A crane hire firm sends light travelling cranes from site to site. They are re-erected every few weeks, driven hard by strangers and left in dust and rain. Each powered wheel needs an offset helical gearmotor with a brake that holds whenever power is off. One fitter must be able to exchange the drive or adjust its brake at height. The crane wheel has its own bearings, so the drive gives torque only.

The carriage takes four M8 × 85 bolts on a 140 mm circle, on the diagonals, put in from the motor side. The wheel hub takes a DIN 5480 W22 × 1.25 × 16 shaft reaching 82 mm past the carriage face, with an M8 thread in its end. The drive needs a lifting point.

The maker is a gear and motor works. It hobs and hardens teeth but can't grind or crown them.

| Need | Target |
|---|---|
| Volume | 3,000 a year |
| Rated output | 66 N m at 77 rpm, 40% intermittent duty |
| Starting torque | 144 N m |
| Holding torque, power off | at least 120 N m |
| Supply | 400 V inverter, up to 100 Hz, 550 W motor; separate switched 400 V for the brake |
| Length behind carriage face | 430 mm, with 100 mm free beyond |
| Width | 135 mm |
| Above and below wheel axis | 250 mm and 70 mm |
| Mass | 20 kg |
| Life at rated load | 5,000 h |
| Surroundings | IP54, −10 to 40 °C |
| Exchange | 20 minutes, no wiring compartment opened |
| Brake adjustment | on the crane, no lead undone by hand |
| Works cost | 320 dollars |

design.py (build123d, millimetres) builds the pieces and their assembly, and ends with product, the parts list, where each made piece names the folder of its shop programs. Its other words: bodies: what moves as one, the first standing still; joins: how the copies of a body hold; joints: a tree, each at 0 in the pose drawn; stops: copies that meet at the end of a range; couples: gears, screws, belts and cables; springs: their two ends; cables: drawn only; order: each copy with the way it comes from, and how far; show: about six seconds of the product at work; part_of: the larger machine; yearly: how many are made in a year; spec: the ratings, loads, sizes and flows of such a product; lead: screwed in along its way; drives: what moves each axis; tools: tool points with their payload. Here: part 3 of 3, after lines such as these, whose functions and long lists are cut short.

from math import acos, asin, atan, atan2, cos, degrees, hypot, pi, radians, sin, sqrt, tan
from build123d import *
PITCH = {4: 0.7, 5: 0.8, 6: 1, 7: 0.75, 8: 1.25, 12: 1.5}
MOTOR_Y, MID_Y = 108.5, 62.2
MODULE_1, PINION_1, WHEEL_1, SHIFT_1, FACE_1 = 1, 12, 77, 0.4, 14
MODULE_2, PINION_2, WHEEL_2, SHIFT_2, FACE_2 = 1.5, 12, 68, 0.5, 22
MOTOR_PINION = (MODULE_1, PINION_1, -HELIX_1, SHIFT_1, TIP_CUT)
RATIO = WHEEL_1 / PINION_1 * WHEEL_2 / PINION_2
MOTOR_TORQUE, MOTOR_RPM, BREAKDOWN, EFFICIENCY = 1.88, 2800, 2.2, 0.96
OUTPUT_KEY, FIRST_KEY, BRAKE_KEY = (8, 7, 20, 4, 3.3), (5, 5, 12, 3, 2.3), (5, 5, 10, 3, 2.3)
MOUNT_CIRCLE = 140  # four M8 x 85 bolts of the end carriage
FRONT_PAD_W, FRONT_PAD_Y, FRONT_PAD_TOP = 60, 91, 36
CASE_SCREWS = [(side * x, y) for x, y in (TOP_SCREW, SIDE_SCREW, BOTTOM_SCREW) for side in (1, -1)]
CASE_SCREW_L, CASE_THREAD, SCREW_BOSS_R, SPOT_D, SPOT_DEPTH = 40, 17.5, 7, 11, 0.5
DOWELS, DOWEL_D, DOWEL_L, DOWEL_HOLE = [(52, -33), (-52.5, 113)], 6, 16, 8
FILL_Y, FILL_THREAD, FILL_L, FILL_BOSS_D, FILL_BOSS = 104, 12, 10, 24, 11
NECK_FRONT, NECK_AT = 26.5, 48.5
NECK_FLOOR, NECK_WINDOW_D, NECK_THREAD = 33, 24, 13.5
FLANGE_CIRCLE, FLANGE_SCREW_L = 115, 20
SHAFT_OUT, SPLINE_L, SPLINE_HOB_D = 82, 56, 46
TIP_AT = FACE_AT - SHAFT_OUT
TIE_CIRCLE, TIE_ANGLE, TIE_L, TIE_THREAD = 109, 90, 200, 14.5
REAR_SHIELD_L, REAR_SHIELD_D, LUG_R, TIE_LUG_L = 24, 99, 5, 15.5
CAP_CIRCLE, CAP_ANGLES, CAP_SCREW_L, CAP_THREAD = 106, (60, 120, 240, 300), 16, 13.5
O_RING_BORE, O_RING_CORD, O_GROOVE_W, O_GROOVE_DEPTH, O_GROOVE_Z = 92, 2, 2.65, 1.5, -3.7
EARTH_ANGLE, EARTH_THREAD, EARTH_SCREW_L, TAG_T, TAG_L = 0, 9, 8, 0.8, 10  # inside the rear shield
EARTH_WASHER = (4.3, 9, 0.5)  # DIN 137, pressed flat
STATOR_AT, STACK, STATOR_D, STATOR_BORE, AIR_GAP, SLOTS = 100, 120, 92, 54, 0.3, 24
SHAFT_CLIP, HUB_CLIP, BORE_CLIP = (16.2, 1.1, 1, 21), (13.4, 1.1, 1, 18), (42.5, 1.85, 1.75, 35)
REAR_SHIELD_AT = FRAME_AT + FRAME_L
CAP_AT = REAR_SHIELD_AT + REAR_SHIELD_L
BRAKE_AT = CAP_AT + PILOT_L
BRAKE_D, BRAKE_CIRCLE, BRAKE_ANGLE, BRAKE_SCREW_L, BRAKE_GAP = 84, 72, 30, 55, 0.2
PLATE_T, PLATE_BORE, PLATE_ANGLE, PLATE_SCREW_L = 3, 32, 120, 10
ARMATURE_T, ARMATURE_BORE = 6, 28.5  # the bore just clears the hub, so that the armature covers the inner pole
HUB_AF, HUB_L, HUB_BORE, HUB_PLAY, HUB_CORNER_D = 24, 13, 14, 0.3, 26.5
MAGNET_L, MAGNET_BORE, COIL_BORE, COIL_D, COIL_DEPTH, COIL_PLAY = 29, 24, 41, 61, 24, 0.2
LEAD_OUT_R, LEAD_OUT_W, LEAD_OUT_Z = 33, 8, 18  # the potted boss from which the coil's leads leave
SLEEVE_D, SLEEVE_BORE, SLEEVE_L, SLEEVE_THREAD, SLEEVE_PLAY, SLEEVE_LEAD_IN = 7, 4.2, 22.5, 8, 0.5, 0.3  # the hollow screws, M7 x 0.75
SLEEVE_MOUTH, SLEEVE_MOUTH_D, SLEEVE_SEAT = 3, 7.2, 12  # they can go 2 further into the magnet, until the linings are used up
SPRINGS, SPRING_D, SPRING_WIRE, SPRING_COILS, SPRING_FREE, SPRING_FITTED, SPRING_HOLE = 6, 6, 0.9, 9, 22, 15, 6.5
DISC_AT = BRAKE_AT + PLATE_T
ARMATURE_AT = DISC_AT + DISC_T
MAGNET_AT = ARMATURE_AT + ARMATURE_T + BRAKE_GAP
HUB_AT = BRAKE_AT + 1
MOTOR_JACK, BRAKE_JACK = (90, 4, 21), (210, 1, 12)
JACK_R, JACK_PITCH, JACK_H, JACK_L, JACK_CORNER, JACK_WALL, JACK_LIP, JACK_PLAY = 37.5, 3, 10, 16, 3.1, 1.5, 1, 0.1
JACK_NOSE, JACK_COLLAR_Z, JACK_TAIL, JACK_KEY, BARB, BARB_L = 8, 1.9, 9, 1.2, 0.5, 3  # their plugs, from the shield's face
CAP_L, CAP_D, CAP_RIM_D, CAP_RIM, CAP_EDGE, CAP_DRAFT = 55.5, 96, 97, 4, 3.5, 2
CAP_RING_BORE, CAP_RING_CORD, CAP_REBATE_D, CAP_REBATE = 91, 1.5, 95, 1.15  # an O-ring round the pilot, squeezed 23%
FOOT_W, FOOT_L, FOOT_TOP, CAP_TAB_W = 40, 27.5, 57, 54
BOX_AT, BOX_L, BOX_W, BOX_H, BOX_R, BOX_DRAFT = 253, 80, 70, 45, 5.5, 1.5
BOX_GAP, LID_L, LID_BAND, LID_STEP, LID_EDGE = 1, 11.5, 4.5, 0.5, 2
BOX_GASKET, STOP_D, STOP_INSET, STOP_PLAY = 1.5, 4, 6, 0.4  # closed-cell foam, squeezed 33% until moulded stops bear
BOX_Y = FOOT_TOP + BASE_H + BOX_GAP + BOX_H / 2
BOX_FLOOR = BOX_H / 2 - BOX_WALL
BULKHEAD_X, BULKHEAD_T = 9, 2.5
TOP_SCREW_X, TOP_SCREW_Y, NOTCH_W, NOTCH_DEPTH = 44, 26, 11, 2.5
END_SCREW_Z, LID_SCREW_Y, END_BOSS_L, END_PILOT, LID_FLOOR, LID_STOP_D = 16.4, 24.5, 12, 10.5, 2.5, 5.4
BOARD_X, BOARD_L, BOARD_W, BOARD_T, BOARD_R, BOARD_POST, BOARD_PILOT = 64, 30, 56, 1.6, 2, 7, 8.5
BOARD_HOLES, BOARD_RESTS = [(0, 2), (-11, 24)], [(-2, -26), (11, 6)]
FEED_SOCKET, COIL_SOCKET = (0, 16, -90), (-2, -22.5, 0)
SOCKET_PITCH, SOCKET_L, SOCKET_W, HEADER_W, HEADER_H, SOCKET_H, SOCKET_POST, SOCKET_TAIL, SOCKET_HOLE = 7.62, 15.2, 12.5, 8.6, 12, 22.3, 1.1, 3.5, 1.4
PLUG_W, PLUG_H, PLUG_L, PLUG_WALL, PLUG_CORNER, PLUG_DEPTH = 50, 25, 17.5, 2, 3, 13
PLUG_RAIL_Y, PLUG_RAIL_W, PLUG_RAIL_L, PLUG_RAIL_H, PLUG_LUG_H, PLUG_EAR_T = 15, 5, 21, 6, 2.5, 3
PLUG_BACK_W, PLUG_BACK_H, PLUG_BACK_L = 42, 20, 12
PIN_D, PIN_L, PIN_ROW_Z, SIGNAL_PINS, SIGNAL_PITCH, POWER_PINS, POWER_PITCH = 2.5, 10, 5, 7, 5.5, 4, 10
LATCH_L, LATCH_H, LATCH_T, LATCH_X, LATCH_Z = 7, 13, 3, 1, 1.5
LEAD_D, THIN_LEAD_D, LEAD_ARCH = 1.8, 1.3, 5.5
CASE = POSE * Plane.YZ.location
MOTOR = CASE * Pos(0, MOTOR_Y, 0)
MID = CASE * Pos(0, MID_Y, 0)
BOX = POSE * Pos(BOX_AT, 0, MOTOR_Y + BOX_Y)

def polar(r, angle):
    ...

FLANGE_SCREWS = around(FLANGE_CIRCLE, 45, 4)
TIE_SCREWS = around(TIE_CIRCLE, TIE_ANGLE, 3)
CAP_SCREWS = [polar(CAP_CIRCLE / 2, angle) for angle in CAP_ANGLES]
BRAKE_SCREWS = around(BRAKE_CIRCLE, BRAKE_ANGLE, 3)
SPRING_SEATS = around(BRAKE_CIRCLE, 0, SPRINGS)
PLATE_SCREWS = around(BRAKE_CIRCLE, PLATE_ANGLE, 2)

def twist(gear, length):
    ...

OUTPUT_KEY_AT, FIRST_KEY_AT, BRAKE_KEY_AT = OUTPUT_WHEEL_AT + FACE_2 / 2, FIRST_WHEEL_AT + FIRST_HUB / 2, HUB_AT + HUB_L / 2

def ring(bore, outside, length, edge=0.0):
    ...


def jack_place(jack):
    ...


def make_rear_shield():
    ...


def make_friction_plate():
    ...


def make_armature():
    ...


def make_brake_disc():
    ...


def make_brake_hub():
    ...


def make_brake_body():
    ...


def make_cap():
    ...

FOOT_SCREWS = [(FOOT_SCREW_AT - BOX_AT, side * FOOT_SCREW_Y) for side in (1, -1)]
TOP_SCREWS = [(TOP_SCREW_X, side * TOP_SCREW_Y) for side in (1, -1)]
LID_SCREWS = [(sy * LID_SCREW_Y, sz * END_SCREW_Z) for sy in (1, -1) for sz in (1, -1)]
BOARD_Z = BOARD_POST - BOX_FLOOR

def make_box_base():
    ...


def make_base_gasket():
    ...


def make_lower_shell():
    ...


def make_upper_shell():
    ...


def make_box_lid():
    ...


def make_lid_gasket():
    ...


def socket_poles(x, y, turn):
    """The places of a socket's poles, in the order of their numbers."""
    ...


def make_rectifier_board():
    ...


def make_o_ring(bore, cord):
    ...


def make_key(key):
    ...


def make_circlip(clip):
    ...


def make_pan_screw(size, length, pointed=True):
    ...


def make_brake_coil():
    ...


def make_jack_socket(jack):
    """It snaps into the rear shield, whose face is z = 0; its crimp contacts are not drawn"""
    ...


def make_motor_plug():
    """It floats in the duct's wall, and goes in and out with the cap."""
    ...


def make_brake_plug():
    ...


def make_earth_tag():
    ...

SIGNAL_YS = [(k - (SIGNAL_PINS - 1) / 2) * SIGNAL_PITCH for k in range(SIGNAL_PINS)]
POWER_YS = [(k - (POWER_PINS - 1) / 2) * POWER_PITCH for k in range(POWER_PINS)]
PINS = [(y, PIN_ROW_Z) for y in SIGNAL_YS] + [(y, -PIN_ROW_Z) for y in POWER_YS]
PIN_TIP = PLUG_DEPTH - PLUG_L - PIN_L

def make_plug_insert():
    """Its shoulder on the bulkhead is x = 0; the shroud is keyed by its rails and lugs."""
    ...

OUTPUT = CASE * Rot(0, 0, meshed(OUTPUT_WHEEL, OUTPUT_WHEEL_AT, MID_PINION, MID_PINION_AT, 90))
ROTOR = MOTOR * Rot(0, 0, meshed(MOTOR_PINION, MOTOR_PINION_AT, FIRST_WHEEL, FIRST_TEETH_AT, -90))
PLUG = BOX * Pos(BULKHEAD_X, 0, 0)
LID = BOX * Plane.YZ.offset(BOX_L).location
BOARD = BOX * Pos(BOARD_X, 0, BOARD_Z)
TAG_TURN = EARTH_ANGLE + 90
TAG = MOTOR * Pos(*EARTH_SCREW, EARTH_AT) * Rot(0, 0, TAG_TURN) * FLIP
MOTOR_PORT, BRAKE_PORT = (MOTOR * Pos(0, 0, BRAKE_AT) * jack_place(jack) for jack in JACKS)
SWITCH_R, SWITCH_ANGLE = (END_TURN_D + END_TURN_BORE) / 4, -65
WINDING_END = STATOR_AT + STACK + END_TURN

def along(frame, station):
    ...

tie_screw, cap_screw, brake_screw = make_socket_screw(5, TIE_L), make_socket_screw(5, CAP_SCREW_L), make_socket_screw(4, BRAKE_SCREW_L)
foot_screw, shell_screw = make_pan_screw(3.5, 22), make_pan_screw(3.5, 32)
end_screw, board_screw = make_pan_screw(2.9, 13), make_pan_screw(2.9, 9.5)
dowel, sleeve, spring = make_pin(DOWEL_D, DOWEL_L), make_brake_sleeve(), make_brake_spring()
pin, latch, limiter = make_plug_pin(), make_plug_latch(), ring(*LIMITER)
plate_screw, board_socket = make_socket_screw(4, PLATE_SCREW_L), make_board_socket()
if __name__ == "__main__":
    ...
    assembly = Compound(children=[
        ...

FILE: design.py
        along(MOTOR, REAR_SHIELD_AT) * make_rear_shield(),  # Rear shield-1
        *[MOTOR * Pos(x, y, REAR_SHIELD_AT + TIE_LUG_L) * tie_screw for x, y in TIE_SCREWS],  # Tie screw
        MOTOR_PORT * make_jack_socket(MOTOR_JACK),  # Motor socket-1
        BRAKE_PORT * make_jack_socket(BRAKE_JACK),  # Brake socket-1
        TAG * make_earth_tag(),  # Earth tag-1
        along(TAG, TAG_T) * ring(*EARTH_WASHER),  # Earth washer-1
        along(TAG, TAG_T + EARTH_WASHER[2]) * make_pan_screw(4, EARTH_SCREW_L, pointed=False),  # Earth screw-1
        along(MOTOR, BRAKE_AT) * make_friction_plate(),  # Friction plate-1
        *[MOTOR * Pos(x, y, DISC_AT) * plate_screw for x, y in PLATE_SCREWS],  # Plate screw
        along(ROTOR, HUB_AT) * make_brake_hub(),  # Brake hub-1
        ROTOR * Pos(HUB_BORE / 2 - BRAKE_KEY[3], 0, BRAKE_KEY_AT) * make_key(BRAKE_KEY),  # Brake key-1
        along(ROTOR, HUB_AT + HUB_L) * make_circlip(HUB_CLIP),  # Hub circlip-1
        along(ROTOR, DISC_AT) * make_brake_disc(),  # Brake disc-1
        along(MOTOR, ARMATURE_AT) * make_armature(),  # Armature-1
        *[MOTOR * Pos(x, y, DISC_AT) * sleeve for x, y in BRAKE_SCREWS],  # Brake sleeve
        *[MOTOR * Pos(x, y, ARMATURE_AT + ARMATURE_T) * spring for x, y in SPRING_SEATS],  # Brake spring
        along(MOTOR, MAGNET_AT) * make_brake_body(),  # Brake body-1
        along(MOTOR, MAGNET_AT + 1) * make_brake_coil(),  # Brake coil-1
        *[MOTOR * Pos(x, y, MAGNET_AT + MAGNET_L) * brake_screw for x, y in BRAKE_SCREWS],  # Brake screw
        BRAKE_PORT * make_brake_plug(),  # Brake plug-1
        along(MOTOR, CAP_AT + CAP_REBATE / 2) * make_o_ring(CAP_RING_BORE, CAP_RING_CORD),  # Cap O-ring-1
        along(MOTOR, CAP_AT) * make_cap(),  # Cap-1
        *[MOTOR * Pos(x, y, CAP_AT) * limiter for x, y in CAP_SCREWS],  # Cap sleeve
        *[MOTOR * Pos(x, y, CAP_AT + CAP_RIM) * cap_screw for x, y in CAP_SCREWS],  # Cap screw
        BOX * Pos(0, 0, FOOT_TOP - BOX_Y) * make_box_base(),  # Box base-1
        MOTOR_PORT * make_motor_plug(),  # Motor plug-1
        BOX * Pos(0, 0, -(BOX_H + BOX_GAP + BOX_GASKET) / 2) * make_base_gasket(),  # Base gasket-1
        BOX * make_lower_shell(),  # Lower shell-1
        *[BOX * Pos(x, y, -BOX_FLOOR) * foot_screw for x, y in FOOT_SCREWS],  # Foot screw
        BOARD * make_rectifier_board(),  # Rectifier board-1
        BOARD * Pos(*FEED_SOCKET[:2], BOARD_T) * Rot(0, 0, FEED_SOCKET[2]) * board_socket,  # Feed socket-1
        BOARD * Pos(*COIL_SOCKET[:2], BOARD_T) * Rot(0, 0, COIL_SOCKET[2]) * board_socket,  # Coil socket-1
        *[BOARD * Pos(x, y, BOARD_T) * board_screw for x, y in BOARD_HOLES],  # Board screw
        PLUG * make_plug_insert(),  # Plug insert-1
        *[PLUG * Plane.YZ.location * Pos(y, z, PIN_TIP) * pin for y, z in PINS],  # Plug pin
        *[BOX * Pos(LATCH_X, side * PLUG_W / 2, LATCH_Z) * Rot(-90 * side, 0, 0) * latch for side in (1, -1)],  # Plug latch
        *[PLUG * Pos(-PLUG_EAR_T, 0, side * END_SCREW_Z) * Rot(0, -90, 0) * end_screw for side in (-1, 1)],  # Plug screw
        BOX * make_upper_shell(),  # Upper shell-1
        *[BOX * Pos(x, y, BOX_H / 2 - NOTCH_DEPTH) * shell_screw for x, y in TOP_SCREWS],  # Shell screw
        along(LID, (BOX_GAP - BOX_GASKET) / 2) * make_lid_gasket(),  # Lid gasket-1
        along(LID, BOX_GAP) * make_box_lid(),  # Box lid-1
        *[LID * Pos(y, z, BOX_GAP + LID_FLOOR) * end_screw for y, z in LID_SCREWS],  # Lid screw
    ])


# ================================================================ product
def spot(frame, x, y, z):
    return [round(v, 3) for v in (frame * Pos(x, y, z)).position]

def way(frame, x, y, z):
    return [round(v, 6) for v in ((frame * Pos(x, y, z)).position - frame.position).normalized()]


BACK, FORTH, UP = way(CASE, 0, 0, 1), way(CASE, 0, 0, -1), way(CASE, 0, 1, 0)


def copies(name, count):
    return [f"{name}-{k + 1}" for k in range(count)]


def rings(name, k=1):
    return [f"{name} inner-{k}", f"{name} outer-{k}"]


def put(names, side=None, travel=0):
    step = {"put": [names] if isinstance(names, str) else names}
    return {**step, "from": side, "travel": travel} if side else step


def female(d, x, y, z0, z1):
    return {"male": False, "d": d, "pitch": PITCH[d], "from": [x, y, z0], "to": [x, y, z1]}


def lead(d, colour, *points):
    """A lead through (place, heading) pairs, given across, up from the motor axis, and by station."""
    return {"d": d, "finish": f"{colour} plastic", "through": [["frame", spot(MOTOR, *place), way(MOTOR, *heading)] for place, heading in points]}


AFT, AHEAD, RISING, FALLING = (0, 0, 1), (0, 0, -1), (0, 1, 0), (0, -1, 0)
TERMINALS_AT = BOX_AT + BULKHEAD_X + PLUG_BACK_L
POWER_ROW, SIGNAL_ROW = BOX_Y - PIN_ROW_Z, BOX_Y + PIN_ROW_Z
FEED_POLES, COIL_POLES = socket_poles(*FEED_SOCKET), socket_poles(*COIL_SOCKET)
SOCKET_TOP = BOX_Y + BOARD_Z + BOARD_T + SOCKET_H
JACK_BACK = BRAKE_AT - JACK_L


def jack_row(jack, row):
    """The places of the poles in a socket's outer (1) or inner (-1) row."""
    return [tuple((jack_place(jack) * Pos((k - (jack[1] - 1) / 2) * JACK_PITCH, row * JACK_PITCH / 2)).position)[:2] for k in range(jack[1])]


# the motor socket's outer row has the three phases and the earth, its inner row the coil and the thermal switch
POWER_POLES, THIN_POLES = jack_row(MOTOR_JACK, 1), jack_row(MOTOR_JACK, -1)
BRAKE_POLES = jack_row(BRAKE_JACK, -1) + jack_row(BRAKE_JACK, 1)
OUTER_LANE, INNER_LANE = JACK_R + JACK_PITCH / 2, JACK_R - JACK_PITCH / 2


def shield_lead(d, colour, start, r, lane, angles, pole):
    """A lead that runs round the inside of the rear shield, a distance lane before the sockets, and ends in a pole."""
    turn = 90 if angles[-1] > angles[0] else -90
    return lead(d, colour, start, *[((*polar(r, angle), JACK_BACK - lane), (*polar(1, angle + turn), 0)) for angle in angles], ((*pole, JACK_BACK), AFT))


def phase_lead(colour, start, r, lane, angles, pole):
    return shield_lead(LEAD_D, colour, ((*polar(OUTER_LANE, start), WINDING_END), AFT), r, lane, angles, pole)


def link_lead(colour, start, lane, angles, pole):
    return shield_lead(THIN_LEAD_D, colour, ((*start, JACK_BACK), AHEAD), INNER_LANE, lane, angles, pole)


def switch_lead(side, r, lane, angles, pole):
    return shield_lead(THIN_LEAD_D, "white", ((*polar(SWITCH_R + 1.5 * side, SWITCH_ANGLE), WINDING_END + 4), AFT), r, lane, angles, pole)


def coil_lead(colour, side, pole):
    """It leaves the coil outward and bows on its way to the plug, which gives the slack to pull that out."""
    def place(r, station):
        return tuple(Vector(r, 1.5 * side, station).rotate(Axis.Z, BRAKE_JACK[0]))

    start = MAGNET_AT + LEAD_OUT_Z
    return lead(THIN_LEAD_D, colour, (place(LEAD_OUT_R, start), (*polar(1, BRAKE_JACK[0]), 0)), (place(BRAKE_D / 2, start - 9), AHEAD), ((*pole, BRAKE_AT + JACK_TAIL), AHEAD))


def up_the_duct(pole):
    x, y = pole
    bend = OUTER_LANE + LEAD_ARCH - y
    station = BRAKE_AT + JACK_TAIL + bend
    return [((x, y, BRAKE_AT + JACK_TAIL), AFT), ((x, y + bend, station), RISING), ((x, BOX_Y - BOX_FLOOR + 1, station), RISING)]


def pin_lead(d, colour, pole, pin, row):
    return lead(d, colour, *up_the_duct(pole), ((pin, row, TERMINALS_AT), AHEAD))


def into_socket(pole, across, station):
    """The arch in which a lead comes from a place at the sockets' height down into a pole."""
    x, end = pole[1], BOX_AT + BOARD_X + pole[0]
    return [(((across + x) / 2, SOCKET_TOP + LEAD_ARCH, (station + end) / 2), (x - across, 0, end - station)), ((x, SOCKET_TOP, end), FALLING)]


def rectifier_lead(colour, start, pole):
    across, station = 2 * start[0], BOX_AT + TOP_SCREW_X
    return lead(THIN_LEAD_D, colour, *up_the_duct(start), ((across, SOCKET_TOP - 1, station), RISING), *into_socket(pole, across, station))


def feed_lead(colour, pin, pole):
    return lead(THIN_LEAD_D, colour, ((pin, SIGNAL_ROW, TERMINALS_AT), AFT), *into_socket(pole, pole[1], BOX_AT + BOARD_X + pole[0] - 2 * LEAD_ARCH))


def made(folder, material, finish, **more):
    return {"folder": folder, "material": material, "finish": finish, **more}


def bought(name, material, finish, grams, **more):
    return {"bought": name, "material": material, "finish": finish, "grams": grams, **more}


IRON, DIE_CAST, POLYAMIDE = "cast iron", "aluminium A380", "PA6-GF30 V0"
GEAR_STEEL = "case-hardening steel 16MnCr5"
STEEL, MILD_STEEL, TURNING_STEEL, HEADING_STEEL = "steel C45", "mild steel S235", "free-cutting steel 11SMnPb30", "cold-heading steel C10C"
CASE_PAINT, BOX_BLACK = "#26282a paint", "#2c2d30 plastic"
CORE_STEEL = "electrical steel M400-50A"  # insulated laminations of 0.5, drawn as one stack
MOTOR_NAME = "frameless three-phase cage motor 92 x 120, four poles, for an inverter, 400 V 100 Hz 550 W 2800 rpm, class F, duty S3 40%"
PLUG_NAME = "plug connector insert, 11 poles with earth, 500 V 10 A"  # it comes with crimp terminals and a panel gasket, which are not drawn
TAG_END = (TAG * Pos(TAG_L, 0, 1.8)).position
TAG_TIP, TAG_WAY = tuple((MOTOR.inverse() * Pos(TAG_END)).position), (*polar(1, TAG_TURN), 0)

product = {
    "name": "Offset helical gearmotor with brake, for crane travel",
    "yearly": 3000,
    "part_of": "crane end carriage",
    # Screws into metal are set with thread-locker. The case is filled with 0.35 l of semi-fluid grease, which stands above the middle shaft when the eye is up,
    # and the box's seam and its seat on the cap's foot take a bead of non-setting sealant. None of the three is drawn
    "pieces": {
        "Rear case": made("rear_case", IRON, CASE_PAINT, threads=[female(6, x, y, 0, CASE_THREAD) for x, y in CASE_SCREWS] + [female(6, x, MOTOR_Y + y, NECK_AT, NECK_AT - NECK_THREAD) for x, y in FLANGE_SCREWS]),
        "Front case": made("front_case", IRON, CASE_PAINT, threads=[female(FILL_THREAD, 0, FILL_Y, -FRONT_PAD_TOP, FILL_BOSS - FRONT_PAD_TOP)]),
        "Case gasket": made("case_gasket", "card", "#d9d6c6 plastic"),
        "Output shaft": made("output_shaft", "alloy steel 42CrMo4", "steel"),
        "Output wheel": made("output_wheel", GEAR_STEEL, "steel"),
        "Pinion shaft": made("pinion_shaft", GEAR_STEEL, "steel"),
        "First wheel": made("first_wheel", GEAR_STEEL, "steel"),
        "Output spacer": made("output_spacer", TURNING_STEEL, "steel"),
        "Wheel spacer": made("wheel_spacer", TURNING_STEEL, "steel"),
        "Rotor shaft": made("rotor_shaft", GEAR_STEEL, "steel"),
        "Front shield": made("front_shield", DIE_CAST, "aluminium"),
        "Motor frame": made("motor_frame", "aluminium 6063-T6", "#0e0f10 paint", inside="aluminium"),
        "Rear shield": made("rear_shield", DIE_CAST, "aluminium"),
        "Friction plate": made("friction_plate", STEEL, "steel"),
        "Armature": made("armature", MILD_STEEL, "steel"),
        "Brake disc": made("brake_disc", "bakelite", "#4a3b2c plastic"),
        "Brake hub": made("brake_hub", STEEL, "steel"),
        "Brake body": made("brake_body", MILD_STEEL, "zinc steel", threads=[female(SLEEVE_D, x, y, SLEEVE_MOUTH, SLEEVE_SEAT) for x, y in BRAKE_SCREWS]),
        "Brake sleeve": made("brake_sleeve", HEADING_STEEL, "zinc steel", threads=[{**female(SLEEVE_D, 0, 0, SLEEVE_L - SLEEVE_THREAD, SLEEVE_L), "male": True}]),
        "Brake spring": made("brake_spring", "spring steel", "blackened steel"),
        "Cap": made("cap", POLYAMIDE, BOX_BLACK),
        "Box base": made("box_base", POLYAMIDE, BOX_BLACK),
        "Base gasket": made("base_gasket", "foam", "black rubber"),  # closed-cell EPDM
        "Lower shell": made("lower_shell", POLYAMIDE, BOX_BLACK),
        "Upper shell": made("upper_shell", POLYAMIDE, BOX_BLACK),
        "Lid gasket": made("lid_gasket", "foam", "black rubber"),  # closed-cell EPDM
        "Box lid": made("box_lid", POLYAMIDE, BOX_BLACK),
        "Rectifier board": made("rectifier_board", "FR4", "green plastic"),
        **{f"{name} {side}": {"bought": f"BEARING {number}"} for name, number in (("Output front bearing", 6205), ("Output rear bearing", 6203), ("Middle bearing", 6201), ("Rotor front bearing", 6203), ("Rotor rear bearing", 6202)) for side in ("inner", "outer")},
        "Output seal": bought("double-lip shaft seal DIN 3760 AS 25 x 47 x 7 NBR", "rubber NBR", "black rubber", 14),
        "Rotor seal": bought("double-lip shaft seal DIN 3760 AS 22 x 40 x 7 FKM", "rubber FKM", "#5a3a2e plastic", 11),  # packed with grease; FKM bears the heat of the rotor shaft
        "Spigot O-ring": {"bought": f"ORING {O_RING_BORE}x{O_RING_CORD}", "material": "rubber NBR"},
        "Cap O-ring": {"bought": f"ORING {CAP_RING_BORE}x{CAP_RING_CORD}", "material": "rubber NBR"},
        "Cap sleeve": bought("knurled compression limiter for M5, 5.4 x 7 x 4", "brass C360", "brass C360", 0.5),
        "Output shim": bought("shim ring DIN 988 42 x 52 x 0.5", STEEL, "steel", 3),  # both shims are picked from 0.3 to 1 for an end float of 0.05 to 0.2
        "Middle shim": bought("shim ring DIN 988 22 x 32 x 0.5", STEEL, "steel", 1.7),
        "Output key": bought("parallel key DIN 6885 A 8 x 7 x 20", STEEL, "steel", 8),
        "First wheel key": bought("parallel key DIN 6885 A 5 x 5 x 12", STEEL, "steel", 2),
        "Brake key": bought("parallel key DIN 6885 A 5 x 5 x 10", STEEL, "steel", 2),
        "Bore circlip": bought("circlip DIN 472 40 x 1.75", "spring steel", "blackened steel", 5, flexible=True),
        "Shaft circlip": bought("circlip DIN 471 17 x 1", "spring steel", "blackened steel", 1, flexible=True),
        "Hub circlip": bought("circlip DIN 471 14 x 1", "spring steel", "blackened steel", 1, flexible=True),
        "Wave washer": bought("wave spring washer for a 35 mm bearing, 0.4 thick, 3.2 free height", "spring steel", "blackened steel", 1, flexible=True),
        "Dowel": {"bought": f"ISO2338 {DOWEL_D}x{DOWEL_L}"},
        "Case screw": {"bought": f"ISO4762 M6x{CASE_SCREW_L}", "finish": "zinc steel"},
        "Flange screw": {"bought": f"ISO4762 M6x{FLANGE_SCREW_L}", "finish": "zinc steel"},
        "Tie screw": bought(f"motor tie bolt M5 x {TIE_L}, socket head, 8.8", "bolt steel 23MnB4", "blackened steel", 33, threads=[{**female(5, 0, 0, 22 - TIE_L, -TIE_L), "male": True}]),
        "Cap screw": {"bought": f"ISO4762 M5x{CAP_SCREW_L}", "finish": "zinc steel"},
        "Brake screw": {"bought": f"ISO4762 M4x{BRAKE_SCREW_L}", "finish": "zinc steel"},
        "Plate screw": {"bought": f"ISO4762 M4x{PLATE_SCREW_L}", "finish": "zinc steel"},
        "Earth screw": {"bought": f"ISO7045 M4x{EARTH_SCREW_L}", "finish": "zinc steel"},
        "Earth washer": {"bought": "DIN137 M4", "finish": "zinc steel"},
        "Foot screw": {"bought": "TAPPING 3.5x22"},
        "Shell screw": {"bought": "TAPPING 3.5x32"},
        "Board screw": {"bought": "TAPPING 2.9x9.5"},
        "Plug screw": {"bought": "TAPPING 2.9x13"},
        "Lid screw": {"bought": "TAPPING 2.9x13"},
        "Fill plug": bought("socket screw plug DIN 906 M12 x 1.5", STEEL, "blackened steel", 6, threads=[{**female(FILL_THREAD, 0, 0, 0, -FILL_L), "male": True}]),
        "Stator": bought(MOTOR_NAME, CORE_STEEL, "steel", 2950),
        "Stator winding": bought(MOTOR_NAME, "copper", "copper", 1250),
        "Rotor": bought(MOTOR_NAME, CORE_STEEL, "steel", 1470),
        "Thermal switch": bought("bimetal thermal cut-out 150 C, 250 V 2.5 A", "brass C260", "white plastic", 2),
        "Brake coil": bought("potted brake coil 180 V DC 20 W", "copper", "copper", 200),
        "Motor socket": bought("snap-in panel socket, 8 poles, keyed, blind-mating, 600 V 5 A 150 C", POLYAMIDE, "black plastic", 3),
        "Motor plug": bought("floating panel plug, 8 poles, keyed, earth leading, 600 V 5 A 150 C", POLYAMIDE, "black plastic", 2.5),
        "Brake socket": bought("snap-in panel socket, 2 poles, keyed, 600 V 5 A 150 C", POLYAMIDE, "black plastic", 1.2),
        "Brake plug": bought("latching plug, 2 poles, keyed, 600 V 5 A 150 C", POLYAMIDE, "black plastic", 0.8),
        "Earth tag": bought("ring terminal M4 for the earth lead", "brass C260", "zinc steel", 0.6),
        "Feed socket": bought("socket GMSTBVA 2,5/2-G-7,62 with its plug, coded on pole 1, 630 V 12 A", "PA6", "green plastic", 5),
        "Coil socket": bought("socket GMSTBVA 2,5/2-G-7,62 with its plug, coded on pole 2, 630 V 12 A", "PA6", "green plastic", 5),
        "Plug insert": bought(PLUG_NAME, "PA6-GF30 V0", "#d8cfb2 plastic", 30),
        "Plug pin": bought(PLUG_NAME, "brass C260", "chrome", 1),
        "Plug latch": bought(PLUG_NAME, "PA6-GF30 V0", "black plastic", 0.3),
    },
    "bodies": {
        "frame": ["Rear case-1"],
        "output": ["Output shaft-1", "Output wheel-1", "Output key-1", "Output spacer-1", "Output front bearing inner-1", "Output rear bearing inner-1"],
        "middle": ["Pinion shaft-1", "First wheel-1", "First wheel key-1", "Wheel spacer-1", *copies("Middle bearing inner", 2)],
        "rotor": ["Rotor shaft-1", "Rotor-1", "Rotor front bearing inner-1", "Rotor rear bearing inner-1", "Shaft circlip-1", "Brake hub-1", "Brake key-1", "Hub circlip-1", "Brake disc-1"],  # the disc also floats 0.1 along its hexagon
        "armature": ["Armature-1"],
    },
    "joins": [
        *[[name, "Output shaft-1", "press"] for name in ("Output wheel-1", "Output front bearing inner-1", "Output rear bearing inner-1")],
        *[[name, "Pinion shaft-1", "press"] for name in ("First wheel-1", *copies("Middle bearing inner", 2))],
        *[[name, "Rotor shaft-1", "press"] for name in ("Rotor-1", "Rotor front bearing inner-1", "Rotor rear bearing inner-1")],
        *[[name, "Rear case-1", "press"] for name in copies("Dowel", 2)],
        ["Output seal-1", "Front case-1", "press"],
        ["Rotor seal-1", "Front shield-1", "press"],
        ["Stator-1", "Motor frame-1", "press"],  # shrunk in: the frame is heated to 200 C
        *[[name, "Cap-1", "press"] for name in copies("Cap sleeve", 4)],
        ["Bore circlip-1", "Front shield-1", "snap"],
        ["Shaft circlip-1", "Rotor shaft-1", "snap"],
        ["Hub circlip-1", "Rotor shaft-1", "snap"],
        *[[name, "Rear shield-1", "snap"] for name in ("Motor socket-1", "Brake socket-1")],
        ["Motor plug-1", "Box base-1", "snap"],
        ["Brake plug-1", "Brake socket-1", "snap"],
        ["Thermal switch-1", "Stator winding-1", "glue"],  # laced on and varnished
        ["Brake coil-1", "Brake body-1", "glue"],  # potted
        *[[name, "Rectifier board-1", "solder"] for name in ["Feed socket-1", "Coil socket-1"]],
    ],
    "joints": [
        {"name": "output", "type": "hinge", "on": "frame", "moves": "output", "at": spot(CASE, 0, 0, 0), "axis": BACK},
        {"name": "middle", "type": "hinge", "on": "frame", "moves": "middle", "at": spot(MID, 0, 0, 0), "axis": BACK},
        {"name": "rotor", "type": "hinge", "on": "frame", "moves": "rotor", "at": spot(MOTOR, 0, 0, STATOR_AT), "axis": BACK},
        {"name": "brake", "type": "slide", "on": "frame", "moves": "armature", "at": spot(MOTOR, 0, 0, ARMATURE_AT), "axis": BACK, "range": [0, BRAKE_GAP]},
    ],
    "stops": [
        {"joint": "brake", "at": 0, "between": ["Armature-1", "Brake disc-1"]},
        {"joint": "brake", "at": BRAKE_GAP, "between": ["Armature-1", "Brake body-1"]},
    ],
    "couples": [
        {"follows": "middle", "drive": "output", "ratio": -WHEEL_2 / PINION_2, "between": ["Pinion shaft-1", "Output wheel-1"]},
        {"follows": "rotor", "drive": "middle", "ratio": -WHEEL_1 / PINION_1, "between": ["Rotor shaft-1", "First wheel-1"]},
    ],
    "springs": [
        {"copy": name, "from": ["armature", spot(MOTOR, x, y, ARMATURE_AT + ARMATURE_T)], "to": ["frame", spot(MOTOR, x, y, ARMATURE_AT + ARMATURE_T + SPRING_FITTED)]}
        for name, (x, y) in zip(copies("Brake spring", SPRINGS), SPRING_SEATS)
    ],
    "drives": [
        {"joint": "output", "by": ["Stator-1", "Rotor-1"], "rated": round(MOTOR_TORQUE * RATIO * EFFICIENCY), "peak": round(MOTOR_TORQUE * BREAKDOWN * RATIO * EFFICIENCY), "speed": round(MOTOR_RPM / RATIO * 6), "brake": True},
    ],
    "tools": [{"on": "Output shaft-1", "at": spot(CASE, 0, 0, TIP_AT + SPLINE_L / 2), "payload_kg": 0}],  # torque only: the crane wheel has bearings of its own
    # Motor rail: 3 x 400 V at 100 Hz, 1.6 A (6 A to start), from the crane's fused inverter, by three large pins, the motor plug and leads of 0.75 mm2 to the winding.
    # Earth: the fourth large pin, by the green leads and the motor plug's leading pole, to its own screw in the rear shield.
    # Brake rail: 400 V AC, 0.1 A, from the crane's two-pole 2 A breaker and brake contactor, by two small pins to socket J1 of the rectifier, which fuses
    # both lines; J2 gives 180 V DC to the coil, by the red and blue leads, the motor plug and the brake plug.
    # Thermal switch: 24 V, 20 mA, from the inverter's input, by two small pins, the motor plug and the white leads.
    # The stator's five leads run over a third of the way round the rear shield, so that their contacts go into the socket with the shield held off.
    # Cap and box are wired on the bench and come off the brake as one, by the four cap screws; no lead is loosed. Board and fuses lie under the upper shell.
    # The crane's stop button drops both contactors: the motor loses its torque and the springs set the brake.
    "cables": [
        phase_lead("brown", 240, OUTER_LANE, 10.5, (228, 190, 150, 115), POWER_POLES[0]),
        phase_lead("black", 258, OUTER_LANE + JACK_PITCH, 9, (245, 200, 155, 105), POWER_POLES[1]),
        phase_lead("grey", -48, OUTER_LANE, 9, (-32, 4, 40, 74), POWER_POLES[2]),
        shield_lead(LEAD_D, "green", (TAG_TIP, TAG_WAY), OUTER_LANE, 6, (45, 74), POWER_POLES[3]),
        switch_lead(-1, INNER_LANE - JACK_PITCH, 8, (-53, -10, 30, 72), THIN_POLES[2]),
        switch_lead(1, INNER_LANE, 8, (-54, -10, 30, 68), THIN_POLES[3]),
        link_lead("red", THIN_POLES[0], 5, (105, 137, 170, 202), BRAKE_POLES[0]),
        link_lead("blue", THIN_POLES[1], 8, (105, 135, 165, 197), BRAKE_POLES[1]),
        coil_lead("red", 1, BRAKE_POLES[0]),
        coil_lead("blue", -1, BRAKE_POLES[1]),
        *[pin_lead(LEAD_D, colour, pole, pin, POWER_ROW) for colour, pole, pin in zip(("brown", "black", "grey", "green"), POWER_POLES, POWER_YS)],
        *[pin_lead(THIN_LEAD_D, "white", pole, pin, SIGNAL_ROW) for pole, pin in zip(THIN_POLES[2:], SIGNAL_YS[1:])],
        feed_lead("brown", SIGNAL_YS[6], FEED_POLES[0]),
        feed_lead("black", SIGNAL_YS[4], FEED_POLES[1]),
        rectifier_lead("red", THIN_POLES[0], COIL_POLES[0]),
        rectifier_lead("blue", THIN_POLES[1], COIL_POLES[1]),
    ],
    "order": [
        put("Rear case-1"),
        put(copies("Dowel", 2), FORTH, 45),
        {"group": "gear set", "steps": [
            {"group": "middle shaft", "steps": [
                put("Pinion shaft-1"),
                put("First wheel key-1", way(MID, 1, 0, 0), 10),
                put("First wheel-1", BACK, 30),
                put("Wheel spacer-1", BACK, 15),
                put(rings("Middle bearing", 2), BACK, 12),
                put(rings("Middle bearing", 1), FORTH, 12),  # pressed by its inner ring, with the shaft's rear end on the anvil
            ]},
            put("@middle shaft"),
            {"group": "output shaft", "steps": [
                put("Output shaft-1"),
                put("Output key-1", way(OUTPUT, 1, 0, 0), 10),
                put("Output wheel-1", FORTH, 135),
                put("Output spacer-1", FORTH, 112),
                put(rings("Output front bearing"), FORTH, 110),
                put(rings("Output rear bearing"), BACK, 16),
            ]},
            put("@output shaft", way(CASE, 0, -1, 0), 35),  # from the side into mesh, between the first wheel and the middle shaft's front bearing
        ]},
        put("@gear set", FORTH, 70),  # both shafts are held in mesh, and their rear bearings slide into their seats together
        put(["Output shim-1", "Middle shim-1"], FORTH, 95),  # picked by depth gauge, from the bearings to a clamped gasket, and stuck on with grease
        put("Case gasket-1", FORTH, 130),
        put("Front case-1", FORTH, 130),
        put(copies("Case screw", 6), FORTH, 62),
        put("Output seal-1", FORTH, 92),  # over a sleeve on the spline
        {"group": "motor", "steps": [
            put("Front shield-1"),
            put(rings("Rotor front bearing"), FORTH, 18),
            put("Bore circlip-1", FORTH, 6),
            put("Rotor seal-1", BACK, 30),
            {"group": "rotor", "steps": [
                put("Rotor shaft-1"),
                put("Rotor-1", BACK, 200),
                put(rings("Rotor rear bearing"), BACK, 38),
            ]},
            put("@rotor", BACK, 76),
            put("Shaft circlip-1", FORTH, 32),
            put("Spigot O-ring-1", FORTH, 42),
            {"group": "stator", "steps": [
                put("Motor frame-1"),
                {"group": "wound core", "steps": [put(["Stator-1", "Stator winding-1"]), put("Thermal switch-1", BACK, 10)]},
                put("@wound core", BACK, 172),
            ]},
            put("@stator", BACK, 216),
            put("Wave washer-1", BACK, 26),
            {"group": "shield", "steps": [
                put("Rear shield-1"),
                put("Earth tag-1", FORTH, 16),
                put("Earth washer-1", FORTH, 16),
                put("Earth screw-1", FORTH, 22),
                put(["Motor socket-1", "Brake socket-1"], BACK, 18),
            ]},
            put("@shield", BACK, 50),
            put(copies("Tie screw", 3), BACK, 212),
            put("Brake key-1", way(ROTOR, 1, 0, 0), 10),
            put("Friction plate-1", BACK, 20),
            put(copies("Plate screw", 2), BACK, 22),
            put("Brake hub-1", BACK, 18),
            put("Hub circlip-1", BACK, 6),
            put("Brake disc-1", BACK, 16),
        ]},
        {**put("@motor", BACK, 45), "lead": 360 / twist(MOTOR_PINION, 1), "at": spot(MOTOR, 0, 0, NECK_AT)},  # before the brake is on, so that the rotor is free to find its gaps
        put(copies("Flange screw", 4), BACK, 22),
        {"group": "brake", "steps": [
            put("Brake body-1"),
            put("Brake coil-1", FORTH, 26),
            put(copies("Brake spring", SPRINGS), FORTH, 17),
            put("Armature-1", FORTH, 10),
            put(copies("Brake sleeve", 3), FORTH, 18),
        ]},
        put("@brake", BACK, 20),
        put(copies("Brake screw", 3), BACK, 57),
        {**put("Brake plug-1"), "path": [[10 * v for v in BACK], [20 * v for v in way(BRAKE_PORT, 0, 1, 0)]]},
        put("Cap O-ring-1", BACK, 55),
        {"group": "cap and box", "steps": [
            put("Cap-1"),
            put(copies("Cap sleeve", 4), FORTH, 6),
            put("Box base-1", UP, 28),
            put("Motor plug-1", FORTH, 32),
            put("Base gasket-1", UP, 10),
            put("Lower shell-1", UP, 10),
            put(copies("Foot screw", 2), UP, 45),
            {"group": "rectifier", "steps": [put("Rectifier board-1"), put(["Feed socket-1", "Coil socket-1"], UP, 10)]},
            put("@rectifier", UP, 20),
            put(copies("Board screw", 2), UP, 25),
            put(["Plug insert-1", *copies("Plug pin", len(PINS)), *copies("Plug latch", 2)], UP, 22),
            put("Plug screw-1", FORTH, 32),
            put("Upper shell-1", UP, 22),
            put(copies("Shell screw", 2), UP, 35),
            put("Plug screw-2", FORTH, 32),
            put("Lid gasket-1", BACK, 10),
            put("Box lid-1", BACK, 10),
            put(copies("Lid screw", 4), BACK, 25),
        ]},
        put("@cap and box", BACK, 90),
        put(copies("Cap screw", 4), BACK, 85),
        put("Fill plug-1", FORTH, 12),
    ],
    "show": [
        {"move": {"brake": BRAKE_GAP}, "seconds": 0.3},
        {"move": {"output": 720}, "seconds": 2.7, "steady": True},
        {"move": {"output": 0}, "seconds": 2.7, "steady": True},
        {"move": {"brake": 0}, "seconds": 0.3},
    ],
    "spec": {
        "grams": 17800,
        "volts": 400,
        "watts": 550,
        "mates": [["Front case-1", f"PCD {MOUNT_CIRCLE}"], ["Front shield-1", f"PCD {FLANGE_CIRCLE}"]],
        "loads": [{"joint": "output", "newton_metres": round(MOTOR_TORQUE * RATIO * EFFICIENCY)}],
    },
}
